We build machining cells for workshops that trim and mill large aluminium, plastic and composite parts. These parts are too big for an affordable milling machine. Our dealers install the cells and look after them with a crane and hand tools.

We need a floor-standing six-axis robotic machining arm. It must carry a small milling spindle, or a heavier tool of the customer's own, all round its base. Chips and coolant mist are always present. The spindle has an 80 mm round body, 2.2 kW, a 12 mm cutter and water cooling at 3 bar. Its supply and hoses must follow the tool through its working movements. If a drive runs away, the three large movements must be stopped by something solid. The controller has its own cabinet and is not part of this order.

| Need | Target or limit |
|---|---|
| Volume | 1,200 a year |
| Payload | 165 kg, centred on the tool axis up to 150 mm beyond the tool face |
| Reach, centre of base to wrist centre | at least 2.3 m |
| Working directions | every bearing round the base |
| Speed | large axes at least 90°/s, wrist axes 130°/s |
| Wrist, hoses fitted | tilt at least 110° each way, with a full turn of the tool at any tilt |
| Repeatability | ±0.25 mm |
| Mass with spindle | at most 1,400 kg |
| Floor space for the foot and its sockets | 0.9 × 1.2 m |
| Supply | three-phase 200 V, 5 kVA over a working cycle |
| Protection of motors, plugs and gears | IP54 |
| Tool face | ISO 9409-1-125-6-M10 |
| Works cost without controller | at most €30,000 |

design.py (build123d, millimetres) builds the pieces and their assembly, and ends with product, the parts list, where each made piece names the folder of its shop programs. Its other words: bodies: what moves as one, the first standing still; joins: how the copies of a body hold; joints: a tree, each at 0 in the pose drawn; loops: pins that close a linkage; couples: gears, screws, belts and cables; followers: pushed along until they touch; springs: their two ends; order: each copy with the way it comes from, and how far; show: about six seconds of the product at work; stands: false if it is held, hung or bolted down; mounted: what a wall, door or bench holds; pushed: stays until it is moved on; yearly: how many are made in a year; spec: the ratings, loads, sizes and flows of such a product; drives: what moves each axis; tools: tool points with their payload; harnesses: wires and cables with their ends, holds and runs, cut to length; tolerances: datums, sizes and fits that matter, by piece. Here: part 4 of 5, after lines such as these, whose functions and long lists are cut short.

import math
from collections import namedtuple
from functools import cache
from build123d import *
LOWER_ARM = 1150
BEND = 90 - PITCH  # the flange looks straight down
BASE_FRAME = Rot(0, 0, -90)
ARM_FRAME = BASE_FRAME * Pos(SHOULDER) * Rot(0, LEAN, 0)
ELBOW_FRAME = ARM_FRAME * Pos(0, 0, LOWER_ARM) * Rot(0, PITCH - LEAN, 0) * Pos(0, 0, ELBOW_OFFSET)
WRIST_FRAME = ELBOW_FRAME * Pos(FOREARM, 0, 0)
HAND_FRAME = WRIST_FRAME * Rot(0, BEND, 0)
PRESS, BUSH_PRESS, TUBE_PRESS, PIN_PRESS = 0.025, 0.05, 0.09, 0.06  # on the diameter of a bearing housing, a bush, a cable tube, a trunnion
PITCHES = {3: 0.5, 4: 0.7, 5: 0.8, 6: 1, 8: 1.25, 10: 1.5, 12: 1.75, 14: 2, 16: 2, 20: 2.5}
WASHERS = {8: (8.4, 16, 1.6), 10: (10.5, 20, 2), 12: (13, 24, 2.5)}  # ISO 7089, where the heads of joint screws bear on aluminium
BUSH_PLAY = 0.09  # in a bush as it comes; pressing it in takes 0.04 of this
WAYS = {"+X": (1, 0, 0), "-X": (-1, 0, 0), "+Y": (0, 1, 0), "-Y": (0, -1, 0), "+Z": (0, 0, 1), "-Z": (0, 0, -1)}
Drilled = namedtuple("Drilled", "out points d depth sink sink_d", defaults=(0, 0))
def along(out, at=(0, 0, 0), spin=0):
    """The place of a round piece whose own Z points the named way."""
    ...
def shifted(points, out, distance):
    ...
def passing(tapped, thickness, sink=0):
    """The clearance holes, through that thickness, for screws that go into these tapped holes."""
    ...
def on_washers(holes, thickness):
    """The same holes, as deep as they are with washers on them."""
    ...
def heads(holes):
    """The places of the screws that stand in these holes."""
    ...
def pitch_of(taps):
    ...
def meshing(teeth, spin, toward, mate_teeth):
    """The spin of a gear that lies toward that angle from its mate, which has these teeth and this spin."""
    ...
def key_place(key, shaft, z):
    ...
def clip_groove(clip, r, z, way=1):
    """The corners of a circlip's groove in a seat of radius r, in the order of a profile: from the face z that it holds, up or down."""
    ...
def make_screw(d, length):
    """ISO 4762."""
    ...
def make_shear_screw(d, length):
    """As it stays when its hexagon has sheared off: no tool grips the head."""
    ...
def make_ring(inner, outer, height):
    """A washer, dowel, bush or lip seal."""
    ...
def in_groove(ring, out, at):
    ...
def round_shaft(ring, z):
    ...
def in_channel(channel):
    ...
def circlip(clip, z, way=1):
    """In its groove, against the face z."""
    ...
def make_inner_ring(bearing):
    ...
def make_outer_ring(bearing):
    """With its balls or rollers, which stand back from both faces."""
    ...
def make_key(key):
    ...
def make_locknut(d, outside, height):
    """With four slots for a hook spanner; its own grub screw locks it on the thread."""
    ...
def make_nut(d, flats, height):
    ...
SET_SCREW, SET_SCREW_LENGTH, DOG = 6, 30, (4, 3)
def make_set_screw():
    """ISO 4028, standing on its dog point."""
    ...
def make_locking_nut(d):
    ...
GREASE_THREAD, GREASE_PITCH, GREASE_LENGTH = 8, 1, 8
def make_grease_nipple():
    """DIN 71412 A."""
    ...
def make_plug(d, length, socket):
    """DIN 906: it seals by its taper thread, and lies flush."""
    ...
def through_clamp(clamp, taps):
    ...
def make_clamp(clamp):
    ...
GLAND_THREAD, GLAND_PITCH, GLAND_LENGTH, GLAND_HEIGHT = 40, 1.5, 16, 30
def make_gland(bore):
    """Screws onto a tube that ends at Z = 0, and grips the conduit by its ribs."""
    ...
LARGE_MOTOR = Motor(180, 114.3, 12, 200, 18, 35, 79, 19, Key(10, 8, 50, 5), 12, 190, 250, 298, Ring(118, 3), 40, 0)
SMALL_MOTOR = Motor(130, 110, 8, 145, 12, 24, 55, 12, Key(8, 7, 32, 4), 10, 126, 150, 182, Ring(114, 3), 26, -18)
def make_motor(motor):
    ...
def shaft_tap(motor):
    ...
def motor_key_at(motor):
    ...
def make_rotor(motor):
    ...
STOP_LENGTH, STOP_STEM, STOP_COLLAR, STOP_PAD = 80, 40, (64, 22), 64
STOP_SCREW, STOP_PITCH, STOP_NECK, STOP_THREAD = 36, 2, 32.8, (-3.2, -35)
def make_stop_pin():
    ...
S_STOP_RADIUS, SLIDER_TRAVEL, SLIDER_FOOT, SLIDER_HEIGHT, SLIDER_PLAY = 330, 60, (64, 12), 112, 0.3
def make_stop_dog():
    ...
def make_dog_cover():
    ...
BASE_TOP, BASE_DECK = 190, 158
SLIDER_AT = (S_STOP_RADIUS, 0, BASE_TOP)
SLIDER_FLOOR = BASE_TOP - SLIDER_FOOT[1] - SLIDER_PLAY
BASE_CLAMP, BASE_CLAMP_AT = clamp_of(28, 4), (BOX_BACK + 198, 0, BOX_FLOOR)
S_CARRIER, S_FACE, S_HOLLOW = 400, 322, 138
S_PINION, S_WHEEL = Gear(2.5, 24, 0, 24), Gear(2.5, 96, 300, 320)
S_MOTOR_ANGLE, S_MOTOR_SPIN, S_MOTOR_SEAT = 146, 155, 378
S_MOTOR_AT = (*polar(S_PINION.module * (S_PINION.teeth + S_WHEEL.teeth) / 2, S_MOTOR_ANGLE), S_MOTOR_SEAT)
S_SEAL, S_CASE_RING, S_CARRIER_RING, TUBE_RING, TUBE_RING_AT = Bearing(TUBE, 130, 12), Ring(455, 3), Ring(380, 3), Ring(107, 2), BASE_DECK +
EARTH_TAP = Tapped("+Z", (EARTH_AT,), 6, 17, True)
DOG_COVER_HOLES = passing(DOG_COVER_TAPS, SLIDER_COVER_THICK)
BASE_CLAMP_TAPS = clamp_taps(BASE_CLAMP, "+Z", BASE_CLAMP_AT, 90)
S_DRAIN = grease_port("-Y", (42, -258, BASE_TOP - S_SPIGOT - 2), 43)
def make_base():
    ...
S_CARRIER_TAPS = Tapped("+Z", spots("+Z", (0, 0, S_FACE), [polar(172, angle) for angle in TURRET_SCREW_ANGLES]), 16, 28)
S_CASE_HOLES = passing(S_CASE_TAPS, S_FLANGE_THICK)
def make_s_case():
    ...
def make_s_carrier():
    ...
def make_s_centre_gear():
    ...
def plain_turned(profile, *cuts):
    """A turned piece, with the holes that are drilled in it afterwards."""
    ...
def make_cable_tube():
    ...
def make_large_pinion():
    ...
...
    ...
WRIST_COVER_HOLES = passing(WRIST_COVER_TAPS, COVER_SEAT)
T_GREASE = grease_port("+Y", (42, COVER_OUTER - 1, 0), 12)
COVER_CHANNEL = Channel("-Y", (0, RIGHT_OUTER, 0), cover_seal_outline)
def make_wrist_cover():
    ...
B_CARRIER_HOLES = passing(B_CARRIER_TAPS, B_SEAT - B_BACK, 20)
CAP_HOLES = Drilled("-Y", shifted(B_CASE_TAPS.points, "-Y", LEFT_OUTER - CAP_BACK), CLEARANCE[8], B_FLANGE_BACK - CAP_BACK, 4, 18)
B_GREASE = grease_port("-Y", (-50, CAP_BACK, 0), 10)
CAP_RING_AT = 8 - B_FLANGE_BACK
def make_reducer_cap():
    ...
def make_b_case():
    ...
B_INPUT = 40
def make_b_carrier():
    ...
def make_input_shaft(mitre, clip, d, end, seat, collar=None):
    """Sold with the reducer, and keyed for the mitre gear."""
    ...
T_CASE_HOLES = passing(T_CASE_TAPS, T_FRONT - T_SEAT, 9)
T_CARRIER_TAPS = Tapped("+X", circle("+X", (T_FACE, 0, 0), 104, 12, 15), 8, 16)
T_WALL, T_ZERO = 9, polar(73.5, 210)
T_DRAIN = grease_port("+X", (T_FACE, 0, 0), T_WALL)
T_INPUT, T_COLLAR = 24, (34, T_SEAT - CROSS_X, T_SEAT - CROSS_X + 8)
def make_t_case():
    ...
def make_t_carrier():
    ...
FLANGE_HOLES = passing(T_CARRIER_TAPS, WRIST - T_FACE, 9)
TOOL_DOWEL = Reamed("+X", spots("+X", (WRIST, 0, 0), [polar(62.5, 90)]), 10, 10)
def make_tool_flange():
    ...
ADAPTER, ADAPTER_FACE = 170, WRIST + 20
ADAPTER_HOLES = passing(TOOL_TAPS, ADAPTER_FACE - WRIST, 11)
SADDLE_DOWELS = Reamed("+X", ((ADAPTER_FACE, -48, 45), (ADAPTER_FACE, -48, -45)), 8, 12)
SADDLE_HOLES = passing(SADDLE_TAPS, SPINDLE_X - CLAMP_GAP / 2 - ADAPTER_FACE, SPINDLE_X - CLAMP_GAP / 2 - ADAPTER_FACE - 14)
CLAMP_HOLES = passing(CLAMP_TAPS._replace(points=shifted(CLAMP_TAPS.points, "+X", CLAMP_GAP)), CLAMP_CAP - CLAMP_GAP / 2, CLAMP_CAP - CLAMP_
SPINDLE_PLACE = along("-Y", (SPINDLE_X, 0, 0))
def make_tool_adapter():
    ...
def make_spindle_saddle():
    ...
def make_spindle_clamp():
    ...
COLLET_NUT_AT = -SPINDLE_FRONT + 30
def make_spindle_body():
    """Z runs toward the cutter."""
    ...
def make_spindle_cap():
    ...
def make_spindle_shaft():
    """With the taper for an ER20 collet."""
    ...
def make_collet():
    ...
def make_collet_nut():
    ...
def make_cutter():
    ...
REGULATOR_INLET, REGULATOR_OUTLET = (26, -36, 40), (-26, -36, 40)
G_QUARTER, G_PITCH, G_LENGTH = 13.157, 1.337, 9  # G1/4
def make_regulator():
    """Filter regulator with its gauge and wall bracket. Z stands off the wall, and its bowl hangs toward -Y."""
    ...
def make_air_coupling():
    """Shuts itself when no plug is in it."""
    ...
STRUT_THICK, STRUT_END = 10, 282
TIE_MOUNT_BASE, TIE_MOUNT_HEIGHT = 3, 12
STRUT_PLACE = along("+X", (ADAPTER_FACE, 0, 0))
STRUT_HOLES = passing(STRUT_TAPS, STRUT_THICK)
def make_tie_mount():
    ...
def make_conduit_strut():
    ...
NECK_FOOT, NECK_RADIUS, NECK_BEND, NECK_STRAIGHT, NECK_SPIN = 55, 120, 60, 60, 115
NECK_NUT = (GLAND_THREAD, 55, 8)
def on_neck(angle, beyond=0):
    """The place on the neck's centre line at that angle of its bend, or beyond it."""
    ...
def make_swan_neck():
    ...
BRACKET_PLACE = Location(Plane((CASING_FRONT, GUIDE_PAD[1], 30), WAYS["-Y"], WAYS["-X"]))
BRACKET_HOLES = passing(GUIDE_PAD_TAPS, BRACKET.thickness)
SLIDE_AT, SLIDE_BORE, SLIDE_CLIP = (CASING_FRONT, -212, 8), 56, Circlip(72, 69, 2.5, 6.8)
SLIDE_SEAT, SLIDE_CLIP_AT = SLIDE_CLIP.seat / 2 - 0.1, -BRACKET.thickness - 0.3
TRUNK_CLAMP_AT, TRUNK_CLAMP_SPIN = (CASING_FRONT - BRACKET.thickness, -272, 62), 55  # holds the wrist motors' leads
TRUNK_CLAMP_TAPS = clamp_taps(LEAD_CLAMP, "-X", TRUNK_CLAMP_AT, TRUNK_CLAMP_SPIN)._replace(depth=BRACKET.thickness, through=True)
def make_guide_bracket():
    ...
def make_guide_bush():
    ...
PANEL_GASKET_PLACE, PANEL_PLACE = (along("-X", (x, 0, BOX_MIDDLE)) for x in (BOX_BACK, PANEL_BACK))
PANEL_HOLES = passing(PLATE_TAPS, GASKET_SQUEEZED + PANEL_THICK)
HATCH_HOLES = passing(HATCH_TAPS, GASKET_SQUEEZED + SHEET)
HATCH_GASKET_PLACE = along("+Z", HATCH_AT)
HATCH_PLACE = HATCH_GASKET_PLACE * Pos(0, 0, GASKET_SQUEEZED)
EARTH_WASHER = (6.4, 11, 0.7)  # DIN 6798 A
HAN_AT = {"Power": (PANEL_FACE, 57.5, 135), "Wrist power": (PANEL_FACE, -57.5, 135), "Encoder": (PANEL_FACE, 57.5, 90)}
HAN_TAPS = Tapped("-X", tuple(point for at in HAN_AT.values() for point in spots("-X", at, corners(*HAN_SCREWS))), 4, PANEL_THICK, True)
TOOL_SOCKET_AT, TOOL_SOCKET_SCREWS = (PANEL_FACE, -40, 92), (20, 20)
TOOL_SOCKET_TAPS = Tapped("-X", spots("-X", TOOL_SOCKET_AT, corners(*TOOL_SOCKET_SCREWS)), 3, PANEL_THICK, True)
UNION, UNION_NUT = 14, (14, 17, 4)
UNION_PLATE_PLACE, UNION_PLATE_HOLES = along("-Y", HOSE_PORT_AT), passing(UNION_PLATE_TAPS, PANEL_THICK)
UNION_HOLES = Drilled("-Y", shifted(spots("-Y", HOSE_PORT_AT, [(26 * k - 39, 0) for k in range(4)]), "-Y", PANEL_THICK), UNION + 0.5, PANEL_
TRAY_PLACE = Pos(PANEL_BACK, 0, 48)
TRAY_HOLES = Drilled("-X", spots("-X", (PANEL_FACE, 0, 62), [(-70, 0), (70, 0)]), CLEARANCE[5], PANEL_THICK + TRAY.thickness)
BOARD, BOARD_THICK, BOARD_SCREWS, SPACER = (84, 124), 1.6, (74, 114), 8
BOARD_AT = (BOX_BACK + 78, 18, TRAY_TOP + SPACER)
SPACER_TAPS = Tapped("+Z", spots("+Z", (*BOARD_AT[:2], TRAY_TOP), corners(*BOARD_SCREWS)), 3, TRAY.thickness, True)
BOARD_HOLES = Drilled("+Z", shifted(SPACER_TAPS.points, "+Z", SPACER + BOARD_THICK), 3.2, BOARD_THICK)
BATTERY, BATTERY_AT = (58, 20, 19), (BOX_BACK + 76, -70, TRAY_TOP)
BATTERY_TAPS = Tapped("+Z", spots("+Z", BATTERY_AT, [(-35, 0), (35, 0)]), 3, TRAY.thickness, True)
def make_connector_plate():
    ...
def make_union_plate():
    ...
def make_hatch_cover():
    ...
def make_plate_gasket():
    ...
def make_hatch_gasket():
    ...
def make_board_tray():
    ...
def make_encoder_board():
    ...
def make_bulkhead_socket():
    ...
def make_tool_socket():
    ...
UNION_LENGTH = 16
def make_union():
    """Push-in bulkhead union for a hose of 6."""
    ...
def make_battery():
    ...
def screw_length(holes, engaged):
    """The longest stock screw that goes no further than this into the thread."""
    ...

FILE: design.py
def fixing(frame, holes, d, engaged):
    return frame, holes, d, screw_length(holes, engaged)


def joined(patterns):
    return patterns[0]._replace(points=tuple(point for pattern in patterns for point in pattern.points))


def end_screw(out, at, washer, gap=0):
    return Drilled(out, shifted((at,), out, washer), 0, washer + gap)


LARGE_WASHER, SMALL_WASHER = (13.5, 44, 4), (11, 34, 3)  # DIN 440
S_PINION_AT = (*S_MOTOR_AT[:2], S_PINION_END)
# Screws are of class 12.9 where they join iron and steel, and of 8.8 in and on aluminium, in the balancer's lid and outside the joints. All that have no locking nut go in with threadlocker, which also seals the set screws
SCREWS = {
    "S case screw": fixing(BASE_FRAME, S_CASE_HOLES, 12, 21),
    "Turret screw": fixing(BASE_FRAME, on_washers(TURRET_HOLES, BONDED_SEAL[2]), 16, 25),
    "S motor screw": fixing(BASE_FRAME, passing(S_MOTOR_TAPS, LARGE_MOTOR.flange), 12, 19),
    "S pinion screw": fixing(BASE_FRAME, end_screw("-Z", S_PINION_AT, LARGE_WASHER[2], 1), 12, 22),
    "L case screw": fixing(BASE_FRAME, L_CASE_HOLES, 12, 24),
    "L pinion screw": fixing(BASE_FRAME * along("+Y", on_shoulder(L_MOTOR_SEAT)), input_hole(L_INPUT), 12, 25),
    "L motor screw": fixing(BASE_FRAME, passing(L_MOTOR_TAPS, LARGE_MOTOR.flange), 12, 12),
    "Arm screw": fixing(ARM_FRAME, ARM_HOLES, 16, 29),
    "Hub cover screw": fixing(ARM_FRAME, HUB_COVER_HOLES, 6, 10),
    "Stand screw": fixing(BASE_FRAME, passing(SHELF_TAPS, STAND_FOOT), 16, 23),
    "Lid screw": fixing(BALANCER_FRAME, LID_HOLES, 12, 20),
    "U case screw": fixing(ARM_FRAME, U_CASE_HOLES, 12, 19),
    "U motor screw": fixing(ARM_FRAME, passing(U_MOTOR_TAPS, LARGE_MOTOR.flange), 12, 17),
    "U pinion screw": fixing(ARM_FRAME * along("-Y", U_MOTOR_AT), input_hole(U_INPUT), 12, 25),
    "Elbow screw": fixing(ELBOW_FRAME, on_washers(ELBOW_HOLES, ELBOW_WASHER[2]), 16, 25),

    "Elbow cover screw": fixing(ELBOW_FRAME, ELBOW_COVER_HOLES, 6, 10),
    "R carrier screw": fixing(ELBOW_FRAME, R_CARRIER_HOLES, 10, 20),
    "Motor plate screw": fixing(ELBOW_FRAME, MOTOR_PLATE_HOLES, 8, 14),
    "Wrist motor screw": fixing(ELBOW_FRAME, passing(joined(WRIST_MOTOR_TAPS), SMALL_MOTOR.flange), 8, 13),
    **{f"{axis} pinion screw": fixing(ELBOW_FRAME, end_screw("+X", wrist_motor_at(axis, pinion_end(axis)), SMALL_WASHER[2], pinion_end(axis) - PLATE_BACK - SMALL_MOTOR.reach), 10, 19) for axis in WRIST_WHEELS},
    "Forearm screw": fixing(ELBOW_FRAME, on_washers(FOREARM_HOLES, WASHERS[10][2]), 10, 16),
    "Wrist screw": fixing(WRIST_FRAME, on_washers(WRIST_HOLES, WASHERS[12][2]), 12, 23),
    "Holder screw": fixing(WRIST_FRAME, HOLDER_HOLES, 6, 10),
    "Nose screw": fixing(WRIST_FRAME, NOSE_HOLES, 5, 8.5),
    "B carrier screw": fixing(WRIST_FRAME, B_CARRIER_HOLES, 12, 24),
    "Reducer cap screw": fixing(HAND_FRAME, on_washers(CAP_HOLES, WASHERS[8][2]), 8, B_FLANGE_THICK + 17),
    "Wrist cover screw": fixing(HAND_FRAME, WRIST_COVER_HOLES, 6, 10),
    "T case screw": fixing(HAND_FRAME, T_CASE_HOLES, 8, 14),
    "Flange screw": fixing(HAND_FRAME, FLANGE_HOLES, 8, 13),
    "Adapter screw": fixing(HAND_FRAME, ADAPTER_HOLES, 10, 11),
    "Saddle screw": fixing(HAND_FRAME, SADDLE_HOLES, 8, 11),
    "Spindle clamp screw": fixing(HAND_FRAME, CLAMP_HOLES, 8, 18),
    "Strut screw": fixing(HAND_FRAME, STRUT_HOLES, 8, 11),
    "Bracket screw": fixing(ELBOW_FRAME, BRACKET_HOLES, 6, 12),
    "Trunk clamp screw": fixing(ELBOW_FRAME, through_clamp(LEAD_CLAMP, TRUNK_CLAMP_TAPS), 6, 11),
    "Top clamp screw": fixing(ELBOW_FRAME, through_clamp(TOP_CLAMP, TOP_CLAMP_TAPS), 6, 11),
    "Lead clamp screw": fixing(ARM_FRAME, through_clamp(LEAD_CLAMP, LEAD_CLAMP_TAPS), 6, 11),
    "Tie mount screw": fixing(ELBOW_FRAME, passing(TIE_MOUNT_TAPS, TIE_MOUNT_BASE), 4, 5),
    "Regulator screw": fixing(ELBOW_FRAME, passing(REGULATOR_TAPS, 4), 6, 10),
    "Conduit clamp screw": fixing(ELBOW_FRAME, through_clamp(ARM_CLAMP, CONDUIT_CLAMP_TAPS), 6, 11),
    "Arm clamp screw": fixing(ARM_FRAME, through_clamp(ARM_CLAMP, joined(ARM_CLAMP_TAPS)), 6, 11),
    "Turret clamp screw": fixing(BASE_FRAME, through_clamp(ARM_CLAMP, TURRET_CLAMP_TAPS[0]), 6, 11),
    "Motor clamp screw": fixing(BASE_FRAME, through_clamp(MOTOR_CLAMP, TURRET_CLAMP_TAPS[1]), 6, 11),
    "Base clamp screw": fixing(BASE_FRAME, through_clamp(BASE_CLAMP, BASE_CLAMP_TAPS), 6, 11),
    "Dog cover screw": fixing(BASE_FRAME, DOG_COVER_HOLES, 12, 19),
    "Union plate screw": fixing(BASE_FRAME, UNION_PLATE_HOLES, 6, 10),
    "Plate screw": fixing(BASE_FRAME, PANEL_HOLES, 6, 10.5),
    "Hatch screw": fixing(BASE_FRAME, HATCH_HOLES, 6, 10),
    "Earth screw": fixing(BASE_FRAME, passing(EARTH_TAP, EARTH_WASHER[2]), 6, 12),
    "Tray screw": fixing(BASE_FRAME, TRAY_HOLES, 5, 9),
    "Socket screw": fixing(BASE_FRAME, passing(HAN_TAPS, 4), 4, 4),
    "Tool socket screw": fixing(BASE_FRAME, passing(TOOL_SOCKET_TAPS, 3), 3, 3),
    "Board screw": fixing(BASE_FRAME, BOARD_HOLES, 3, SPACER + 4.5),
    "Battery screw": fixing(BASE_FRAME, passing(BATTERY_TAPS, 2), 3, 4)}
NIPPLES = [(BASE_FRAME, S_GREASE), (BASE_FRAME, L_GREASE), (ARM_FRAME, U_GREASE), (ELBOW_FRAME, R_GREASE), (HAND_FRAME, B_GREASE), (HAND_FRAME, T_GREASE)]
DRAINS = [(BASE_FRAME, S_DRAIN), (ARM_FRAME, L_DRAIN), (ELBOW_FRAME, U_DRAIN), (ELBOW_FRAME, R_DRAIN), (WRIST_FRAME, B_DRAIN), (HAND_FRAME, T_DRAIN)]


def screws(name, make=make_screw):
    frame, holes, d, length = SCREWS[name]
    return [frame * place * make(d, length) for place in heads(holes)]


def washers(name, size):
    frame, holes, _, _ = SCREWS[name]
    return [frame * place * Pos(0, 0, -size[2]) * make_ring(*size) for place in heads(holes)]


def nuts_behind(holes, nut):
    return [BASE_FRAME * place * along("-Z", (0, 0, -holes.depth)) * nut for place in heads(holes)]


def dowels(frame, holes, length=24):
    return [frame * place * Pos(0, 0, -holes.depth) * make_ring(0, holes.d, length) for place in heads(holes)]


def motor_key(place, motor):
    return place * key_place(motor.key, motor.shaft, motor_key_at(motor)) * make_key(motor.key)


def shaft_key(place, seat):
    return place * key_place(*seat) * make_key(seat[0])


def pair(place, bearing, first, second=None):
    """The places of two bearings on one shaft, side by side unless the second is given."""
    return [place * Pos(0, 0, z) for z in (first, first + bearing.width if second is None else second)]


def wrist_spin(axis):
    return -meshing(WRIST_WHEELS[axis].teeth, 0, WRIST_MOTOR_ANGLES[axis], wrist_pinion(axis)[0].teeth)


S_SPIN = meshing(S_WHEEL.teeth, 0, S_MOTOR_ANGLE, S_PINION.teeth)
MITRE_STEP = 180 / T_MITRE.teeth
IDLER_SPIN = meshing(CROSS_GEAR.teeth, MITRE_STEP - BEND, 0, IDLER_GEAR.teeth)
CROSS_SPIN = meshing(IDLER_GEAR.teeth, IDLER_SPIN, 0, CROSS_GEAR.teeth)
LARGE_MOTORS = {"S": BASE_FRAME * along("+Z", S_MOTOR_AT, S_MOTOR_SPIN - 90), "L": BASE_FRAME * along("+Y", on_shoulder(L_MOTOR_SEAT), 90), "U": ARM_FRAME * along("-Y", U_MOTOR_AT, -90)}
LARGE_ROTORS = {"S": BASE_FRAME * along("+Z", S_MOTOR_AT, S_SPIN), "L": LARGE_MOTORS["L"], "U": LARGE_MOTORS["U"]}
SMALL_MOTORS = {axis: ELBOW_FRAME * along("-X", wrist_motor_at(axis), spin) for axis, spin in (("R", 90), ("B", 0), ("T", 0))}
SMALL_ROTORS = {axis: ELBOW_FRAME * along("-X", wrist_motor_at(axis), wrist_spin(axis)) for axis in WRIST_WHEELS}
LARGE_PINION_PLACE = LARGE_ROTORS["S"] * Pos(0, 0, -LARGE_MOTOR.reach - 1)
SMALL_PINIONS = {axis: SMALL_ROTORS[axis] * Pos(0, 0, PLATE_BACK - pinion_end(axis)) for axis in WRIST_WHEELS}
R_LINE = ELBOW_FRAME * along("+X")
B_LINE, NOSE_LINE, B_INPUT_LINE = WRIST_FRAME * along("-X"), WRIST_FRAME * along("+X"), WRIST_FRAME * along("-Y", spin=180 / B_MITRE.teeth)
CROSS_LINES = [WRIST_FRAME * along("+Y", spin=MITRE_STEP), HAND_FRAME * along("+Y", (CROSS_X, 0, 0), CROSS_SPIN)]
IDLER_LINE, T_INPUT_LINE = HAND_FRAME * along("+Y", (IDLER_X, 0, 0), IDLER_SPIN), HAND_FRAME * along("+X", (CROSS_X, 0, 0), MITRE_STEP - CROSS_SPIN)
TAPERS = [place for line in (NOSE_LINE, *CROSS_LINES) for place in pair(line, TAPER_BEARING, *TAPER_SEATS)]
B_BEARINGS = pair(R_LINE, B_BEARING, B_REAR_BEARING) + pair(B_LINE, B_BEARING, HOLDER_FRONT)
T_BEARINGS = pair(R_LINE, T_BEARING, B_WHEEL.z0)
STOP_PLACES = [frame * heads(tap)[0] for frame, tap in ((BASE_FRAME, L_STOP_TAP), (BASE_FRAME, S_STOP_TAP), (ARM_FRAME, U_STOP_TAP))]
JACK_PLACE = BALANCER_FRAME * LID_PLACE * heads(JACK_TAP)[0]
CRANK_LINE = BALANCER_FRAME * along("+X", (0, 0, PIN_DISTANCE))
DOG_PLACES = [frame * Pos(*taps.points[0][:2], DOG_FLOOR) for frame, taps in zip((WRIST_FRAME, HAND_FRAME), DOG_TAPS)]
CONDUIT_CLAMP_PLACE, TRUNK_CLAMP_PLACE = ELBOW_FRAME * along("+Z", CONDUIT_CLAMP_AT, CONDUIT_CLAMP_SPIN), ELBOW_FRAME * along("-X", TRUNK_CLAMP_AT, TRUNK_CLAMP_SPIN)
SLIDE_LINE = ELBOW_FRAME * along("+X", SLIDE_AT)
TIE_MOUNT_PLACE = ELBOW_FRAME * along("+Y", TIE_MOUNT_AT)
LEAD_CLAMP_PLACE, TOP_CLAMP_PLACE, BASE_CLAMP_PLACE = ARM_FRAME * along("-Y", LEAD_CLAMP_AT), ELBOW_FRAME * along("+Z", TOP_CLAMP_AT), BASE_FRAME * along("+Z", BASE_CLAMP_AT, 90)
NECK_PLACE = HAND_FRAME * along("-X", (ADAPTER_FACE, STRUT_END, 0), NECK_SPIN)
GLAND_PLACE = NECK_PLACE * on_neck(NECK_BEND, NECK_STRAIGHT)
REGULATOR_PLACE = ELBOW_FRAME * along("+Y", REGULATOR_AT, 180)
TOOL_LINE = HAND_FRAME * SPINDLE_PLACE


@cache
def make_clevis_pin():
    r, half = CRANK_BUSH.bore / 2 - 0.02, CLEVIS_SIDE / 2
    return plain_turned([(0, -half - 5), (18, -half - 5), (18, -half), (r, -half), *clip_groove(CLEVIS_CLIP, r, half + 0.2), (r, half + 4), (r - 1, half + 5), (0, half + 5)])


def bush(size):
    return make_ring(size.bore + BUSH_PLAY, size.outside + BUSH_PRESS, size.width)


if __name__ == "__main__":
    assembly = Compound(children=[
        BASE_FRAME * make_base(),  # Base-1
        BASE_FRAME * make_cable_tube(),  # Cable tube-1
        BASE_FRAME * Pos(S_STOP_RADIUS, 0, SLIDER_FLOOR) * make_stop_dog(),  # Stop dog-1
        BASE_FRAME * Pos(SLIDER_AT) * make_dog_cover(),  # Dog cover-1
        *screws("Dog cover screw"),  # Dog cover screw
        BASE_FRAME * round_shaft(TUBE_RING, TUBE_RING_AT),  # Cable tube O-ring-1
        BASE_FRAME * make_s_case(),  # S reducer case-1
        BASE_FRAME * make_s_carrier(),  # S reducer carrier-1
        BASE_FRAME * make_s_centre_gear(),  # S centre gear-1
        BASE_FRAME * in_groove(S_CASE_RING, "-Z", (0, 0, BASE_TOP)),  # S case O-ring-1
        BASE_FRAME * in_groove(S_CARRIER_RING, "+Z", (0, 0, S_FACE)),  # S carrier O-ring-1
        *screws("S case screw"),  # S case screw
        BASE_FRAME * make_turret(),  # Turret-1
        *washers("Turret screw", BONDED_SEAL),  # Bonded seal
        *screws("Turret screw"),  # Turret screw
        BASE_FRAME * Pos(0, 0, S_FACE + 2) * make_ring(*S_SEAL),  # Tube seal-1
        *[place * make_motor(LARGE_MOTOR) for place in LARGE_MOTORS.values()],  # Large motor
        *[place * make_rotor(LARGE_MOTOR) for place in LARGE_ROTORS.values()],  # Large rotor
        *[motor_key(place, LARGE_MOTOR) for place in LARGE_ROTORS.values()],  # Large key
        *[place * in_groove(LARGE_MOTOR.ring, "-Z", (0, 0, 0)) for place in LARGE_MOTORS.values()],  # Large motor O-ring
        LARGE_PINION_PLACE * make_large_pinion(),  # Large pinion-1
        LARGE_PINION_PLACE * along("-Z") * make_ring(*LARGE_WASHER),  # Large washer-1
        *screws("S pinion screw"),  # S pinion screw
        *screws("S motor screw"),  # S motor screw
        BASE_FRAME * make_l_case(),  # L reducer case-1
        ARM_FRAME * make_l_carrier(),  # L reducer carrier-1
        LARGE_ROTORS["L"] * make_input_gear(L_INPUT),  # L input gear-1
        *screws("L pinion screw"),  # L pinion screw
        BASE_FRAME * in_groove(L_CASE_RING, "+Y", on_shoulder(RING_FACE)),  # L case O-ring-1
        *screws("L case screw"),  # L case screw
        *screws("L motor screw"),  # L motor screw
        *[place * make_stop_pin() for place in STOP_PLACES],  # Stop pin
        *[place * Pos(0, 0, STOP_COLLAR[1]) * make_ring(STOP_STEM - 1, STOP_PAD, STOP_LENGTH - 26) for place in STOP_PLACES],  # Stop pad
        ARM_FRAME * make_lower_arm(),  # Lower arm-1
        *screws("Arm screw"),  # Arm screw
        ARM_FRAME * HUB_COVER_PLACE * make_hub_cover(),  # Hub cover-1
        *screws("Hub cover screw"),  # Hub cover screw
        CRANK_LINE * Pos(0, 0, -CRANK_BUSH.width / 2) * bush(CRANK_BUSH),  # Crank bush-1
        *[BASE_FRAME * place * make_balancer_stand() for place in STAND_PLACES],  # Balancer stand
        *[BASE_FRAME * place * along("+Y", STAND_AXIS) * Pos(0, 0, TRUNNION_COLLAR) * bush(TRUNNION_BUSH) for place in STAND_PLACES],  # Trunnion bush
        *screws("Stand screw"),  # Stand screw
        BALANCER_FRAME * make_balancer_drum(),  # Balancer drum-1
        *[BALANCER_FRAME * along(out) * Pos(0, 0, BOSS_FACE) * make_trunnion() for out in ("+X", "-X")],  # Trunnion
        BALANCER_FRAME * make_rod_guide(),  # Rod guide-1
        *[BALANCER_FRAME * Pos(0, 0, z) * bush(ROD_BUSH) for z in GUIDE_BUSHES],  # Rod bush
        BALANCER_FRAME * Pos(0, 0, PISTON_AT) * make_outer_spring(),  # Outer spring-1
        BALANCER_FRAME * Pos(0, 0, PISTON_AT) * make_inner_spring(),  # Inner spring-1
        BALANCER_FRAME * Pos(0, 0, PISTON_AT) * make_balancer_rod(),  # Balancer rod-1
        BALANCER_FRAME * Pos(0, 0, PISTON_AT) * make_balancer_piston(),  # Balancer piston-1
        BALANCER_FRAME * along("-Z", (0, 0, PISTON_AT - PISTON_THICK)) * make_nut(*PISTON_NUT),  # Piston nut-1
        BALANCER_FRAME * LID_PLACE * make_balancer_lid(),  # Balancer lid-1
        *screws("Lid screw", make_shear_screw),  # Lid screw
        JACK_PLACE * make_plug(*JACK_PLUG),  # Lid plug-1
        BALANCER_FRAME * Pos(0, 0, PIN_DISTANCE) * make_clevis(),  # Clevis-1
        BALANCER_FRAME * along("-Z", (0, 0, PIN_DISTANCE - CLEVIS_LENGTH)) * make_nut(*JAM_NUT),  # Jam nut-1
        CRANK_LINE * make_clevis_pin(),  # Clevis pin-1
        CRANK_LINE * circlip(CLEVIS_CLIP, CLEVIS_SIDE / 2 + 0.25),  # Clevis circlip-1
        ARM_FRAME * make_u_case(),  # U reducer case-1
        ELBOW_FRAME * make_u_carrier(),  # U reducer carrier-1
        LARGE_ROTORS["U"] * make_input_gear(U_INPUT),  # U input gear-1
        ARM_FRAME * in_groove(U_CASE_RING, "-Y", (0, U_SEAT, LOWER_ARM)),  # U case O-ring-1
        *screws("U case screw"),  # U case screw
        *screws("U pinion screw"),  # U pinion screw
        *screws("U motor screw"),  # U motor screw
        ELBOW_FRAME * make_elbow_casing(),  # Elbow casing-1
        *washers("Elbow screw", ELBOW_WASHER),  # Elbow washer
        *screws("Elbow screw"),  # Elbow screw
        ELBOW_FRAME * ELBOW_COVER_PLACE * make_elbow_cover(),  # Elbow cover-1
        *screws("Elbow cover screw"),  # Elbow cover screw
        ELBOW_FRAME * make_r_case(),  # R reducer case-1
        ELBOW_FRAME * make_r_carrier(),  # R reducer carrier-1
        R_LINE * make_r_centre_gear(),  # R centre gear-1
        R_LINE * in_groove(R_CASE_RING, "+Z", (0, 0, R_FACE)),  # R case O-ring-1
        R_LINE * in_groove(R_CARRIER_RING, "-Z", (0, 0, R_SEAT)),  # R carrier O-ring-1
        *screws("R carrier screw"),  # R carrier screw
        R_LINE * make_b_gear_shaft(),  # B gear shaft-1
        R_LINE * make_t_gear_shaft(),  # T gear shaft-1
        *[place * make_inner_ring(B_BEARING) for place in B_BEARINGS],  # B bearing inner
        *[place * make_outer_ring(B_BEARING) for place in B_BEARINGS],  # B bearing outer
        *[place * make_inner_ring(T_BEARING) for place in T_BEARINGS],  # T bearing inner
        *[place * make_outer_ring(T_BEARING) for place in T_BEARINGS],  # T bearing outer
        R_LINE * Pos(0, 0, TAIL_BEARING_AT) * make_inner_ring(TAIL_BEARING),  # Tail bearing inner-1
        R_LINE * Pos(0, 0, TAIL_BEARING_AT) * make_outer_ring(TAIL_BEARING),  # Tail bearing outer-1
        ELBOW_FRAME * make_motor_plate(),  # Motor plate-1
        ELBOW_FRAME * in_channel(PLATE_CHANNEL),  # Motor plate O-ring-1
        *dowels(ELBOW_FRAME, MOTOR_PLATE_DOWELS),  # Plate dowel
        *screws("Motor plate screw"),  # Motor plate screw
        ELBOW_FRAME * heads(POST_TAP)[0] * make_stop_post(),  # Stop post-1
        *[place * make_motor(SMALL_MOTOR) for place in SMALL_MOTORS.values()],  # Small motor
        *[place * make_rotor(SMALL_MOTOR) for place in SMALL_ROTORS.values()],  # Small rotor
        *[motor_key(place, SMALL_MOTOR) for place in SMALL_ROTORS.values()],  # Small key
        *[place * in_groove(SMALL_MOTOR.ring, "-Z", (0, 0, 0)) for place in SMALL_MOTORS.values()],  # Small motor O-ring
        SMALL_PINIONS["R"] * make_r_pinion(),  # R pinion-1
        SMALL_PINIONS["B"] * make_b_pinion(),  # B pinion-1
        SMALL_PINIONS["T"] * make_t_pinion(),  # T pinion-1
        *[place * along("-Z") * make_ring(*SMALL_WASHER) for place in SMALL_PINIONS.values()],  # Small washer
        *screws("R pinion screw"),  # R pinion screw
        *screws("B pinion screw"),  # B pinion screw
        *screws("T pinion screw"),  # T pinion screw
        *screws("Wrist motor screw"),  # Wrist motor screw
        ELBOW_FRAME * make_forearm(),  # Forearm-1
        *washers("Forearm screw", WASHERS[10]),  # Forearm washer
        *screws("Forearm screw"),  # Forearm screw
        R_LINE * Pos(0, 0, B_TUBE_AT) * make_b_drive_tube(),  # B drive tube-1
        R_LINE * Pos(0, 0, T_TUBE_AT) * make_t_drive_tube(),  # T drive tube-1
        *dowels(ELBOW_FRAME, WRIST_DOWEL),  # Wrist dowel
        WRIST_FRAME * make_wrist_base(),  # Wrist base-1
        WRIST_FRAME * in_groove(WRIST_RING, "-X", (-WRIST_JOINT, 0, 0)),  # Wrist O-ring-1
        *washers("Wrist screw", WASHERS[12]),  # Wrist washer
        *screws("Wrist screw"),  # Wrist screw
        B_LINE * make_bearing_holder(),  # Bearing holder-1
        B_LINE * circlip(HOLDER_CLIP, HOLDER_FRONT, -1),  # Holder circlip-1
        B_LINE * round_shaft(HOLDER_RING, HOLDER_RING_AT),  # Holder O-ring-1
        B_LINE * Pos(0, 0, HOLDER_SEAL_AT) * make_ring(*HOLDER_SEAL),  # Holder seal-1
        B_LINE * Pos(0, 0, SHAFT_SEAL_AT) * make_ring(*SHAFT_SEAL._replace(bore=2 * NOSE_LAND)),  # Shaft seal-1
        *screws("Holder screw"),  # Holder screw
        B_LINE * make_b_pinion_shaft(),  # B pinion shaft-1
        B_LINE * Pos(0, 0, B_NUT_AT) * make_locknut(*B_NUT),  # B bearing nut-1
        *[line * make_b_mitre() for line in (B_LINE, B_INPUT_LINE)],  # Large mitre gear
        *[shim for line in (B_LINE, B_INPUT_LINE) for shim in shims(line, B_MITRE, B_SHIM)],  # Large shim
        *[shaft_key(line, B_KEY_SEAT) for line in (B_LINE, B_INPUT_LINE)],  # Mitre key
        *[line * circlip(B_MITRE_CLIP, mitre_front(B_MITRE), -1) for line in (B_LINE, B_INPUT_LINE)],  # Large mitre circlip
        *[line * make_gear_housing() for line in (NOSE_LINE, *CROSS_LINES)],  # Gear housing
        CROSS_LINES[0] * round_shaft(HOUSING_RING, HOUSING_RING_AT),  # Housing O-ring-1
        *[place * make_set_screw() for place in DOG_PLACES],  # Set screw
        *[place * make_inner_ring(TAPER_BEARING) for place in TAPERS],  # Taper bearing cone
        *[place * make_outer_ring(TAPER_BEARING) for place in TAPERS],  # Taper bearing cup
        NOSE_LINE * make_nose_shaft(),  # Nose shaft-1
        NOSE_LINE * Pos(0, 0, HOUSING_BACK) * make_locknut(*NOSE_NUT),  # Nose nut-1
        *[line * make_cross_shaft() for line in CROSS_LINES],  # Cross shaft
        *[line * make_t_mitre() for line in (NOSE_LINE, *CROSS_LINES, T_INPUT_LINE)],  # Small mitre gear
        *[shim for line in (NOSE_LINE, *CROSS_LINES, T_INPUT_LINE) for shim in shims(line, T_MITRE, T_SHIM)],  # Small shim
        *[line * circlip(T_MITRE_CLIP, mitre_front(T_MITRE), -1) for line in (NOSE_LINE, *CROSS_LINES, T_INPUT_LINE)],  # Small mitre circlip
        *[shaft_key(line, T_KEY_SEAT) for line in (NOSE_LINE, *CROSS_LINES, T_INPUT_LINE)],  # Wrist key
        *[shaft_key(line, SPUR_KEY_SEAT) for line in CROSS_LINES],  # Wrist key
        *[line * make_cross_gear() for line in CROSS_LINES],  # Cross gear
        *[line * Pos(0, 0, CROSS_GEAR.z1) * make_locknut(*CROSS_NUT) for line in CROSS_LINES],  # Cross nut
        NOSE_LINE * make_nose_cap(),  # Nose cap-1
        NOSE_LINE * in_groove(NOSE_RING, "-Z", (0, 0, HOUSING_SEAT)),  # Nose O-ring-1
        *screws("Nose screw"),  # Nose screw
        HAND_FRAME * make_tilting_body(),  # Tilting body-1
        CROSS_LINES[0] * Pos(0, 0, SIDE_BOSS) * make_inner_ring(CHEEK_BEARING),  # Cheek bearing inner-1
        CROSS_LINES[0] * Pos(0, 0, SIDE_BOSS) * make_outer_ring(CHEEK_BEARING),  # Cheek bearing outer-1
        CROSS_LINES[0] * Pos(0, 0, HOUSING_SEAT + 0.5) * make_ring(*CHEEK_SEAL),  # Cheek seal-1
        IDLER_LINE * make_idler_pin(),  # Idler pin-1
        IDLER_LINE * Pos(0, 0, IDLER_SEAT) * make_inner_ring(IDLER_BEARING),  # Idler bearing inner-1
        IDLER_LINE * Pos(0, 0, IDLER_SEAT) * make_outer_ring(IDLER_BEARING),  # Idler bearing outer-1
        IDLER_LINE * make_idler_gear(),  # Idler gear-1
        IDLER_LINE * circlip(IDLER_PIN_CLIP, IDLER_TOP),  # Idler pin circlip-1
        IDLER_LINE * circlip(IDLER_GEAR_CLIP, IDLER_TOP),  # Idler gear circlip-1
        HAND_FRAME * make_wrist_cover(),  # Wrist cover-1
        HAND_FRAME * in_channel(COVER_CHANNEL),  # Wrist cover O-ring-1
        *screws("Wrist cover screw"),  # Wrist cover screw
        HAND_FRAME * make_b_case(),  # B reducer case-1
        WRIST_FRAME * make_b_carrier(),  # B reducer carrier-1
        B_INPUT_LINE * make_input_shaft(B_MITRE, B_MITRE_CLIP, B_INPUT, 5 - B_BACK, B_KEY_SEAT),  # B input shaft-1
        HAND_FRAME * in_groove(B_CASE_RING, "+Y", (0, LEFT_OUTER, 0)),  # B case O-ring-1
        WRIST_FRAME * in_channel(CARRIER_CHANNEL),  # B carrier O-ring-1
        HAND_FRAME * along("-Y") * round_shaft(CAP_RING, CAP_RING_AT),  # Reducer cap O-ring-1
        *screws("B carrier screw"),  # B carrier screw

        HAND_FRAME * along("-Y") * make_reducer_cap(),  # Reducer cap-1
        *washers("Reducer cap screw", WASHERS[8]),  # Reducer cap washer
        *screws("Reducer cap screw"),  # Reducer cap screw
        HAND_FRAME * make_t_case(),  # T reducer case-1
        HAND_FRAME * make_t_carrier(),  # T reducer carrier-1
        T_INPUT_LINE * make_input_shaft(T_MITRE, T_MITRE_CLIP, T_INPUT, T_FACE - T_WALL - 1 - CROSS_X, T_KEY_SEAT, T_COLLAR),  # T input shaft-1
        HAND_FRAME * in_groove(T_CASE_RING, "-X", (T_SEAT, 0, 0)),  # T case O-ring-1
        *screws("T case screw"),  # T case screw
        HAND_FRAME * along("+X") * make_tool_flange(),  # Tool flange-1
        *screws("Flange screw"),  # Flange screw
        *[frame * heads(port)[0] * make_grease_nipple() for frame, port in NIPPLES],  # Grease nipple
        *[frame * heads(port)[0] * make_plug(GREASE_THREAD, GREASE_LENGTH, 4) for frame, port in DRAINS],  # Drain plug
        *dowels(HAND_FRAME, TOOL_DOWEL),  # Tool dowel
        HAND_FRAME * along("+X") * make_tool_adapter(),  # Tool adapter-1
        *screws("Adapter screw"),  # Adapter screw
        *dowels(HAND_FRAME, SADDLE_DOWELS),  # Saddle dowel
        HAND_FRAME * make_spindle_saddle(),  # Spindle saddle-1
        *screws("Saddle screw"),  # Saddle screw
        HAND_FRAME * make_spindle_clamp(),  # Spindle clamp-1
        *screws("Spindle clamp screw"),  # Spindle clamp screw
        TOOL_LINE * make_spindle_body(),  # Spindle body-1
        TOOL_LINE * make_spindle_cap(),  # Spindle cap-1
        TOOL_LINE * make_spindle_shaft(),  # Spindle shaft-1
        TOOL_LINE * Pos(0, 0, COLLET_NUT_AT + 14) * make_collet(),  # Collet-1
        TOOL_LINE * Pos(0, 0, COLLET_NUT_AT) * make_collet_nut(),  # Collet nut-1
        TOOL_LINE * make_cutter(),  # Cutter-1
        HAND_FRAME * STRUT_PLACE * make_conduit_strut(),  # Conduit strut-1
        *screws("Strut screw"),  # Strut screw
        NECK_PLACE * make_swan_neck(),  # Swan neck-1
        *[NECK_PLACE * place * make_nut(*NECK_NUT) for place in (along("+Z"), along("-Z", (0, 0, -STRUT_THICK)))],  # Neck nut
        GLAND_PLACE * make_gland(ARM_CLAMP.bore),  # Conduit gland-1
        ELBOW_FRAME * BRACKET_PLACE * make_guide_bracket(),  # Guide bracket-1
        *screws("Bracket screw"),  # Bracket screw
        SLIDE_LINE * make_guide_bush(),  # Guide bush-1
        SLIDE_LINE * circlip(SLIDE_CLIP, SLIDE_CLIP_AT, -1),  # Guide circlip-1
        TRUNK_CLAMP_PLACE * make_clamp(LEAD_CLAMP),  # Trunk clamp-1
        *screws("Trunk clamp screw"),  # Trunk clamp screw
        TOP_CLAMP_PLACE * make_clamp(TOP_CLAMP),  # Top clamp-1
        *screws("Top clamp screw"),  # Top clamp screw
        LEAD_CLAMP_PLACE * make_clamp(LEAD_CLAMP),  # Lead clamp-1
        *screws("Lead clamp screw"),  # Lead clamp screw
        TIE_MOUNT_PLACE * make_tie_mount(),  # Tie mount-1
        *screws("Tie mount screw"),  # Tie mount screw
        CONDUIT_CLAMP_PLACE * make_clamp(ARM_CLAMP),  # Conduit clamp-1
        *screws("Conduit clamp screw"),  # Conduit clamp screw
        REGULATOR_PLACE * make_regulator(),  # Filter regulator-1
        REGULATOR_PLACE * along("-X", REGULATOR_OUTLET) * make_air_coupling(),  # Air coupling-1
        *screws("Regulator screw"),  # Regulator screw
        BASE_FRAME * along("+Z", *TURRET_CLAMPS[0][1:]) * make_clamp(ARM_CLAMP),  # Turret clamp-1
        *screws("Turret clamp screw"),  # Turret clamp screw
        BASE_FRAME * along("+Z", *TURRET_CLAMPS[1][1:]) * make_clamp(MOTOR_CLAMP),  # Motor clamp-1
        *screws("Motor clamp screw"),  # Motor clamp screw
        *[ARM_FRAME * along("-Y", *where) * make_clamp(ARM_CLAMP) for where in ARM_CLAMPS],  # Arm clamp
        *screws("Arm clamp screw"),  # Arm clamp screw
        BASE_FRAME * PANEL_PLACE * make_connector_plate(),  # Connector plate-1
        BASE_FRAME * PANEL_GASKET_PLACE * make_plate_gasket(),  # Plate gasket-1
        *screws("Plate screw"),  # Plate screw
        BASE_FRAME * along("-X", HAN_AT["Power"]) * make_bulkhead_socket(),  # Power socket-1
        BASE_FRAME * along("-X", HAN_AT["Wrist power"]) * make_bulkhead_socket(),  # Wrist power socket-1
        BASE_FRAME * along("-X", HAN_AT["Encoder"]) * make_bulkhead_socket(),  # Encoder socket-1
        *screws("Socket screw"),  # Socket screw
        BASE_FRAME * along("-X", TOOL_SOCKET_AT) * make_tool_socket(),  # Tool socket-1
        *screws("Tool socket screw"),  # Tool socket screw
        BASE_FRAME * UNION_PLATE_PLACE * make_union_plate(),  # Union plate-1
        *screws("Union plate screw"),  # Union plate screw
        *[BASE_FRAME * place * make_union() for place in heads(UNION_HOLES)],  # Bulkhead union
        *nuts_behind(UNION_HOLES, make_nut(*UNION_NUT)),  # Union nut
        BASE_FRAME * TRAY_PLACE * make_board_tray(),  # Board tray-1
        *screws("Tray screw"),  # Tray screw
        *nuts_behind(TRAY_HOLES, make_locking_nut(5)),  # Tray nut
        *[BASE_FRAME * place * make_ring(3.2, 6, SPACER) for place in heads(SPACER_TAPS)],  # Board spacer
        BASE_FRAME * Pos(BOARD_AT) * make_encoder_board(),  # Encoder board-1
        *screws("Board screw"),  # Board screw
        BASE_FRAME * Pos(BATTERY_AT) * make_battery(),  # Battery pack-1
        *screws("Battery screw"),  # Battery screw
        BASE_CLAMP_PLACE * make_clamp(BASE_CLAMP),  # Base clamp-1
        *screws("Base clamp screw"),  # Base clamp screw
        *washers("Earth screw", EARTH_WASHER),  # Earth washer
        *screws("Earth screw"),  # Earth screw
        BASE_FRAME * HATCH_GASKET_PLACE * make_hatch_gasket(),  # Hatch gasket-1
        BASE_FRAME * HATCH_PLACE * make_hatch_cover(),  # Hatch cover-1
        *screws("Hatch screw"),  # Hatch screw
    ])


# ---------------------------------------------------------------- the product
BLUE, BLACK = "#1d62b4 paint", "#141518 paint"
IRON, DUCTILE, CAST_ALLOY, BAR_ALLOY = "cast iron", "ductile iron", "aluminium A356", "aluminium 6061-T6"
GEAR_STEEL, SHAFT_STEEL, STEEL, SHEET_STEEL = "case-hardening steel 16MnCr5", "alloy steel 42CrMo4", "steel C45", "mild steel S235"
ACETAL = "acetal (POM)"
MADE = {
    "Base": (IRON, BLUE), "Turret": (DUCTILE, BLUE), "Lower arm": (DUCTILE, BLUE), "Balancer drum": (DUCTILE, BLUE), "Balancer lid": (DUCTILE, BLUE), "Balancer stand": (DUCTILE, BLUE),
    **dict.fromkeys(("Elbow casing", "Forearm", "Wrist base", "Tilting body", "Wrist cover", "Reducer cap"), (CAST_ALLOY, BLUE)),
    **dict.fromkeys(("Motor plate", "Nose cap", "Tool adapter", "Spindle saddle", "Spindle clamp"), (BAR_ALLOY, BLUE)),
    **dict.fromkeys(("Large pinion", "R pinion", "B pinion", "T pinion", "B gear shaft", "T gear shaft", "Cross gear", "Idler gear"), (GEAR_STEEL, "steel")),
    **dict.fromkeys(("B drive tube", "T drive tube", "B pinion shaft", "Nose shaft", "Cross shaft", "Idler pin", "Trunnion", "Stop dog"), (SHAFT_STEEL, "steel")), "Stop pin": (SHAFT_STEEL, BLUE), "Balancer rod": ("hardened shaft steel", "steel"),
    **dict.fromkeys(("Cable tube", "Rod guide", "Stop post", "Balancer piston", "Bearing holder", "Gear housing"), (STEEL, "blackened steel")),
    **dict.fromkeys(("Hub cover", "Elbow cover", "Connector plate", "Union plate", "Dog cover"), (SHEET_STEEL, BLUE)),
    **dict.fromkeys(("Outer spring", "Inner spring"), ("spring steel", "blackened steel")),
    "Board tray": (SHEET_STEEL, "zinc steel"), "Conduit strut": ("aluminium 5052-H32", "aluminium"), "Encoder board": ("FR4", "green plastic"),
    "Tool flange": (STEEL, "brass"),  # yellow passivated zinc
    "Hatch cover": (SHEET_STEEL, BLUE), **dict.fromkeys(("Plate gasket", "Hatch gasket"), ("rubber NBR", "black rubber")),
    **dict.fromkeys(("Guide bracket", "Swan neck"), (SHEET_STEEL, BLACK)), "Guide bush": (ACETAL, "black plastic")}


def point(frame, at=(0, 0, 0)):
    return [round(value, 3) for value in (frame * Pos(at)).position]


def way(frame, out="+Z"):
    return [round(value, 6) for value in (frame * Pos(WAYS.get(out, out))).position - frame.position]


def each(name, *numbers):
    """Copies of a piece: those numbered, or all of a set of screws, washers or nuts, or the only one."""
    screw = {"Bonded seal": "Turret screw", "Tray nut": "Tray screw"}.get(name, name.replace("washer", "screw"))
    return [f"{name}-{k}" for k in numbers or range(1, len(SCREWS[screw][1].points) + 1 if screw in SCREWS else 2)]


def copies(*names):
    return [copy for name in names for copy in ([name] if name[-1].isdigit() else each(name))]


def thread(d, pitch, start, end, male=False):
    return {"male": male, "d": d, "pitch": pitch, "from": list(start), "to": list(end)}


def threads_of(taps):
    return [thread(taps.d, pitch_of(taps), mouth, end) for mouth, end in zip(taps.points, shifted(taps.points, taps.out, -taps.depth))]


def on_axis(d, pitch, z0, z1, male=False):
    return [thread(d, pitch, (0, 0, z0), (0, 0, z1), male)]


def bought(name, grams, finish="steel", material="steel", threads=None, **more):
    return {"bought": name, "grams": grams, "finish": finish, "material": material, **({"threads": threads} if threads else {}), **more}


def unit(name, **parts):
    """The parts of one bought unit, each as (grams, finish, threads)."""
    return {part.replace("_", " "): bought(name, grams, finish, threads=threads) for part, (grams, finish, threads) in parts.items()}


def bearing_rings(name, size, inner, outer, grams):
    kind = f"{name} {size.bore}x{size.outside}x{size.width}"
    return {inner: bought(kind, round(0.3 * grams)), outer: bought(kind, round(0.7 * grams))}


def o_ring(ring):
    return {"bought": f"ORING {ring.bore:g}x{ring.cord}", "material": "rubber NBR", "finish": "black rubber"}


def laid_ring(channel):
    bore = round(channel.path().face().outer_wire().length / math.pi - channel.cord)
    return bought(f"O-ring of bore {bore} and cord {channel.cord}, laid to shape", 5, "black rubber", "rubber NBR")


def spring_ring(clip):
    grams = max(1, round(0.024 * clip.groove * clip.width * clip.thick))
    return bought(f"circlip DIN {471 if clip.groove < clip.seat else 472} {clip.seat}x{clip.thick:g}", grams, "blackened steel", "spring steel", flexible=True)


def locknut(nut, pitch, grams):
    return bought(f"bearing lock nut with locking screw, M{nut[0]}x{pitch:g}", grams, threads=on_axis(nut[0], pitch, 0, nut[2]))


def reducer(axis, kind="cycloidal reducer"):
    return f"{kind} {REDUCTIONS[axis]:g}:1, {REDUCER_TORQUES[axis]} N m"


def key_bar(key):
    return bought(f"parallel key DIN 6885 A {key.width}x{key.height}x{key.length}", round(0.0075 * key.width * key.height * key.length))


def harness_clamp(clamp):
    return bought(f"cable clamp DIN 3015-1 group {clamp.group}, {clamp.bore:g} mm", 60, "black plastic", "PP")


# The reducers come with their own main bearings and shaft seals. The maker orders them to his own drawings, so their faces follow the castings, not a catalogue
REDUCTIONS = {"S": 35.6, "L": 210, "U": 185, "R": 36.75, "B": 81, "T": 57}
REDUCER_TORQUES, REDUCER_OVERLOAD = {"S": 3100, "L": 7000, "U": 3700, "R": 1200, "B": 1000, "T": 500}, 2.5  # N m rated, and how many times that when speeding up
HOLLOW = "hollow cycloidal reducer"
BOUGHT = {
    **unit("AC servo motor 200 V 4.4 kW, to 4000 rpm, with 24 V brake and absolute encoder", Large_motor=(21000, BLACK, None), Large_rotor=(6500, "steel", threads_of(shaft_tap(LARGE_MOTOR)))),
    **unit("AC servo motor 200 V 1.8 kW, to 4000 rpm, with 24 V brake and absolute encoder", Small_motor=(8200, BLACK, None), Small_rotor=(2400, "steel", threads_of(shaft_tap(SMALL_MOTOR)))),
    **unit(reducer("S", HOLLOW), S_reducer_case=(30000, BLUE, None), S_reducer_carrier=(52000, BLUE, threads_of(S_CARRIER_TAPS)), S_centre_gear=(6000, "steel", None)),
    **unit(reducer("L"), L_reducer_case=(38000, BLUE, None), L_reducer_carrier=(58000, "steel", threads_of(L_CARRIER_TAPS) + threads_of(L_DRAIN)), L_input_gear=(1200, "steel", None)),
    **unit(reducer("U"), U_reducer_case=(15000, BLUE, None), U_reducer_carrier=(32000, "steel", threads_of(U_CARRIER_TAPS) + threads_of(U_DRAIN)), U_input_gear=(1600, "steel", None)),
    **unit(reducer("R", HOLLOW), R_reducer_case=(9000, BLUE, threads_of(FOREARM_TAPS) + threads_of(R_DRAIN)), R_reducer_carrier=(12000, "steel", None), R_centre_gear=(3000, "steel", None)),
    **unit(reducer("B"), B_reducer_case=(4600, BLUE, None), B_reducer_carrier=(7600, BLUE, None), B_input_shaft=(800, "steel", None)),
    **unit(reducer("T"), T_reducer_case=(2400, BLUE, None), T_reducer_carrier=(3900, "steel", threads_of(T_CARRIER_TAPS) + threads_of(T_DRAIN)), T_input_shaft=(200, "steel", None)),
    **unit("milling spindle motor 200 V 2.2 kW 24000 rpm, water cooled, ER20 collet, thermistor", Spindle_body=(3600, "stainless steel", None), Spindle_cap=(700, "#101c4a paint", None),
           Spindle_shaft=(900, "steel", on_axis(25, 1.5, COLLET_NUT_AT, COLLET_NUT_AT + 14, True))),
    "Collet nut": bought("collet nut ER20", 70, "blackened steel", threads=on_axis(25, 1.5, 0, 14)),
    "Collet": bought("spring collet ER20, 12 mm", 25, material="spring steel"), "Cutter": {"bought": "solid carbide end mill DIN 6527 L, 12 x 83", "finish": "steel"},
    **bearing_rings("sealed ball bearing 6908", B_BEARING, "B bearing inner", "B bearing outer", 112),
    **bearing_rings("sealed ball bearing 6904", T_BEARING, "T bearing inner", "T bearing outer", 37),
    **bearing_rings("taper roller bearing 32004", TAPER_BEARING, "Taper bearing cone", "Taper bearing cup", 98),
    **bearing_rings("sealed ball bearing 6911", CHEEK_BEARING, "Cheek bearing inner", "Cheek bearing outer", 190),
    **dict.fromkeys(("Idler bearing inner", "Idler bearing outer"), {"bought": "BEARING 6003"}), **dict.fromkeys(("Tail bearing inner", "Tail bearing outer"), {"bought": "BEARING 6001"}),
    "Large mitre gear": bought("hardened and lapped mitre gear, module 3, 24 teeth, keyed bore 35", 310),
    "Small mitre gear": bought("hardened and lapped mitre gear, module 2.5, 18 teeth, keyed bore 18", 110),
    "Large shim": bought("pack of shims DIN 988 35x45, 1 mm in all", 5), "Small shim": bought("pack of shims DIN 988 18x25, 1 mm in all", 2),
    "Large key": key_bar(LARGE_MOTOR.key), "Small key": key_bar(SMALL_MOTOR.key), "Mitre key": key_bar(B_KEY), "Wrist key": key_bar(T_KEY),
    "Large washer": bought("washer DIN 440 M12", 42), "Small washer": bought("washer DIN 440 M10", 19),
    **{f"{name} washer": bought(f"hardened washer ISO 7089 M{d}", grams, BLUE) for name, d, grams in (("Wrist", 12, 6), ("Forearm", 10, 4), ("Reducer cap", 8, 2))},
    "Elbow washer": bought("hardened washer ISO 7092 M16", 8), "Bonded seal": bought("bonded sealing washer 16.7x24x1.5, with a ring of high-tensile steel, 880 MPa or more", 3), "Earth washer": bought("toothed lock washer DIN 6798 A M6", 0.3, "zinc steel"),
    "B bearing nut": locknut(B_NUT, 1.5, 70), "Nose nut": locknut(NOSE_NUT, 1, 24), "Cross nut": locknut(CROSS_NUT, 1, 18),
    "Piston nut": bought("self-locking nut DIN 985 M27x2", 165, threads=on_axis(ROD_THREAD, 2, 0, PISTON_NUT[2])), "Jam nut": bought("thin nut ISO 8675 M27x2", 90, threads=on_axis(ROD_THREAD, 2, 0, JAM_NUT[2])),
    "Set screw": bought("dog point set screw ISO 4028 M6x30", 5, "blackened steel", threads=on_axis(SET_SCREW, 1, SET_SCREW_LENGTH, DOG[1], True)),
    "Tray nut": {"bought": "ISO7040 M5"},
    "Clevis": bought("rod clevis ISO 8140 M27x2", 1600, "zinc steel", threads=on_axis(ROD_THREAD, 2, -CLEVIS_LENGTH, -CLEVIS_DEPTH)),
    "Clevis pin": bought("hardened clevis pin 30 x 65", 370),
    **{f"{name} circlip": spring_ring(clip) for name, clip in (("Clevis", CLEVIS_CLIP), ("Holder", HOLDER_CLIP), ("Large mitre", B_MITRE_CLIP), ("Small mitre", T_MITRE_CLIP),
                                                               ("Idler pin", IDLER_PIN_CLIP), ("Idler gear", IDLER_GEAR_CLIP), ("Guide", SLIDE_CLIP))},
    **{name: bought(f"self-lubricating bronze bush {size.bore}x{size.outside}x{size.width}", grams, "bronze", "phosphor bronze")
       for name, size, grams in (("Crank bush", CRANK_BUSH, 85), ("Trunnion bush", TRUNNION_BUSH, 130), ("Rod bush", ROD_BUSH, 130))},
    "Stop pad": bought("urethane stop sleeve 39x64x54", 130, "blue rubber", "TPU"),
    **{f"{name} seal": bought(f"lip seal {size.bore}x{size.outside}x{size.width}", grams, "black rubber", "rubber NBR") for name, size, grams in (("Tube", S_SEAL, 70), ("Cheek", CHEEK_SEAL, 25), ("Holder", HOLDER_SEAL, 15), ("Shaft", SHAFT_SEAL, 2))},
    **{f"{name} O-ring": o_ring(ring) for name, ring in (
        ("S case", S_CASE_RING), ("S carrier", S_CARRIER_RING), ("Cable tube", TUBE_RING), ("L case", L_CASE_RING), ("U case", U_CASE_RING), ("R case", R_CASE_RING), ("R carrier", R_CARRIER_RING),
        ("Wrist", WRIST_RING), ("Nose", NOSE_RING), ("Housing", HOUSING_RING), ("Holder", HOLDER_RING), ("B case", B_CASE_RING), ("Reducer cap", CAP_RING), ("T case", T_CASE_RING),
        ("Large motor", LARGE_MOTOR.ring), ("Small motor", SMALL_MOTOR.ring))},
    "Motor plate O-ring": laid_ring(PLATE_CHANNEL), "Wrist cover O-ring": laid_ring(COVER_CHANNEL), "B carrier O-ring": laid_ring(CARRIER_CHANNEL),
    **dict.fromkeys(("Plate dowel", "Wrist dowel", "Saddle dowel"), {"bought": "ISO2338 8x24"}), "Tool dowel": {"bought": "ISO2338 10x24"},
    "Grease nipple": bought("grease nipple DIN 71412 M8x1", 5, "zinc steel", threads=on_axis(GREASE_THREAD, GREASE_PITCH, 0, -GREASE_LENGTH, True)),
    "Drain plug": bought("taper screw plug DIN 906 M8x1", 2, "zinc steel", threads=on_axis(GREASE_THREAD, GREASE_PITCH, 0, -GREASE_LENGTH, True)),
    "Lid plug": bought("taper screw plug DIN 906 M24x1.5", 30, BLUE, threads=on_axis(JACK_TAP.d, JACK_TAP.fine, 0, -JACK_PLUG[1], True)),
    "Conduit gland": bought("conduit fitting with inside thread M40x1.5, for conduit 29", 50, "black plastic", "PA6", on_axis(GLAND_THREAD, GLAND_PITCH, -GLAND_LENGTH, 0)),
    "Neck nut": bought("steel lock nut M40x1.5", 85, "blackened steel", threads=on_axis(GLAND_THREAD, GLAND_PITCH, 0, NECK_NUT[2])),
    "Turret clamp": harness_clamp(ARM_CLAMP), "Arm clamp": harness_clamp(ARM_CLAMP), "Motor clamp": harness_clamp(MOTOR_CLAMP), "Base clamp": harness_clamp(BASE_CLAMP), "Conduit clamp": harness_clamp(ARM_CLAMP),
    "Lead clamp": harness_clamp(LEAD_CLAMP), "Trunk clamp": harness_clamp(LEAD_CLAMP), "Top clamp": harness_clamp(TOP_CLAMP), "Tie mount": bought("screw-on cable tie mount, for ties to 9 mm", 3, "black plastic", "PA6"),
    "Filter regulator": bought("air filter regulator G1/4 10 bar with gauge and bracket", 450, "light grey paint", "aluminium", [thread(G_QUARTER, G_PITCH, REGULATOR_OUTLET, shifted((REGULATOR_OUTLET,), "+X", G_LENGTH + 3)[0])]),
    "Air coupling": bought("self-sealing quick coupling G1/4", 45, "nickel", "brass", on_axis(G_QUARTER, G_PITCH, 0, -G_LENGTH, True)),
    "Power socket": bought("modular heavy-duty bulkhead socket 16 B, 400 V, with four modules of 3 contacts of 40 A for 10 mm2, and an earthed frame", 280, "grey paint", "aluminium"),
    "Wrist power socket": bought("modular heavy-duty bulkhead socket 16 B, 250 V, with three modules of 4 contacts of 40 A for 6 mm2, one of 12 contacts of 10 A, and an earthed frame", 280, "grey paint", "aluminium"),
    "Encoder socket": bought("heavy-duty bulkhead socket 16 B, 32 poles, 500 V 16 A", 220, "grey paint", "aluminium"),
    "Tool socket": bought("flange socket M23, 6 poles, 630 V 28 A", 60, "nickel", "brass"),
    "Bulkhead union": bought("push-in bulkhead union M14x1, hose 6", 20, "nickel", "brass", on_axis(UNION, 1, 0, -UNION_LENGTH, True)),
    "Union nut": bought("bulkhead nut M14x1", 4, "nickel", "brass", on_axis(UNION, 1, 0, UNION_NUT[2])),
    "Board spacer": bought("spacer 3.2x6x8", 1, "nickel", "brass"),
    "Battery pack": bought("lithium thionyl chloride primary battery 3.6 V 2.6 Ah with PTC fuse and lead, in its clip holder", 30, "black plastic", "ABS"),
    **{name: {"bought": f"ISO4762 M{d}x{length}", "finish": "blackened steel"} for name, (_, _, d, length) in SCREWS.items()},
    "Lid screw": bought("button head screw M12x35, class 8.8, with a hexagon that shears off when tightened", 42, threads=on_axis(12, PITCHES[12], 0, -35, True))}
PIECES = {name: {"folder": name.lower().replace(" ", "_"), "material": material, "finish": finish} for name, (material, finish) in MADE.items()}
for name, taps in (("Turret", (L_STOP_TAP, S_STOP_TAP)), ("Lower arm", (U_STOP_TAP,))):
    PIECES[name]["threads"] = [one for tap in taps for one in threads_of(tap)]
PIECES["Stop pin"]["threads"] = on_axis(STOP_SCREW, STOP_PITCH, *STOP_THREAD, True)
TOLERANCES = {"together": [["Motor plate", "Elbow casing"]]}
for painted in ("S case screw", "L case screw", "Forearm screw", "Wrist screw", "Nose screw", "Wrist cover screw", "Lid screw", "Reducer cap screw"):
    BOUGHT[painted]["finish"] = BLUE


def shims_of(size, k):
    """Behind and before that mitre gear."""
    return each(f"{size} shim", 2 * k - 1, 2 * k)


def tapers(ring, line):
    return each(f"Taper bearing {ring}", 2 * line - 1, 2 * line)


def rotor(size, k, *more):
    return copies(f"{size} rotor-{k}", f"{size} key-{k}", *more)


BODIES = {
    "base": ["Base-1"],
    "stop dog": ["Stop dog-1"],
    "turret": copies("Turret", "S reducer carrier", "S carrier O-ring", "Bonded seal", "Turret screw", "Tube seal", *each("Large motor", 1, 2), *each("Large motor O-ring", 1, 2), "S motor screw", "L motor screw", "L reducer case", "L case O-ring", "L case screw",
                     *each("Stop pin", 1, 2), *each("Stop pad", 1, 2), *each("Balancer stand", 1, 2), *each("Trunnion bush", 1, 2), "Stand screw", "Turret clamp", "Turret clamp screw", "Motor clamp", "Motor clamp screw", *each("Grease nipple", 1, 2)),
    "S centre gear": copies("S centre gear"),
    "S rotor": rotor("Large", 1, "Large pinion-1", "Large washer-1", "S pinion screw"),
    "L rotor": rotor("Large", 2, "L input gear", "L pinion screw"),
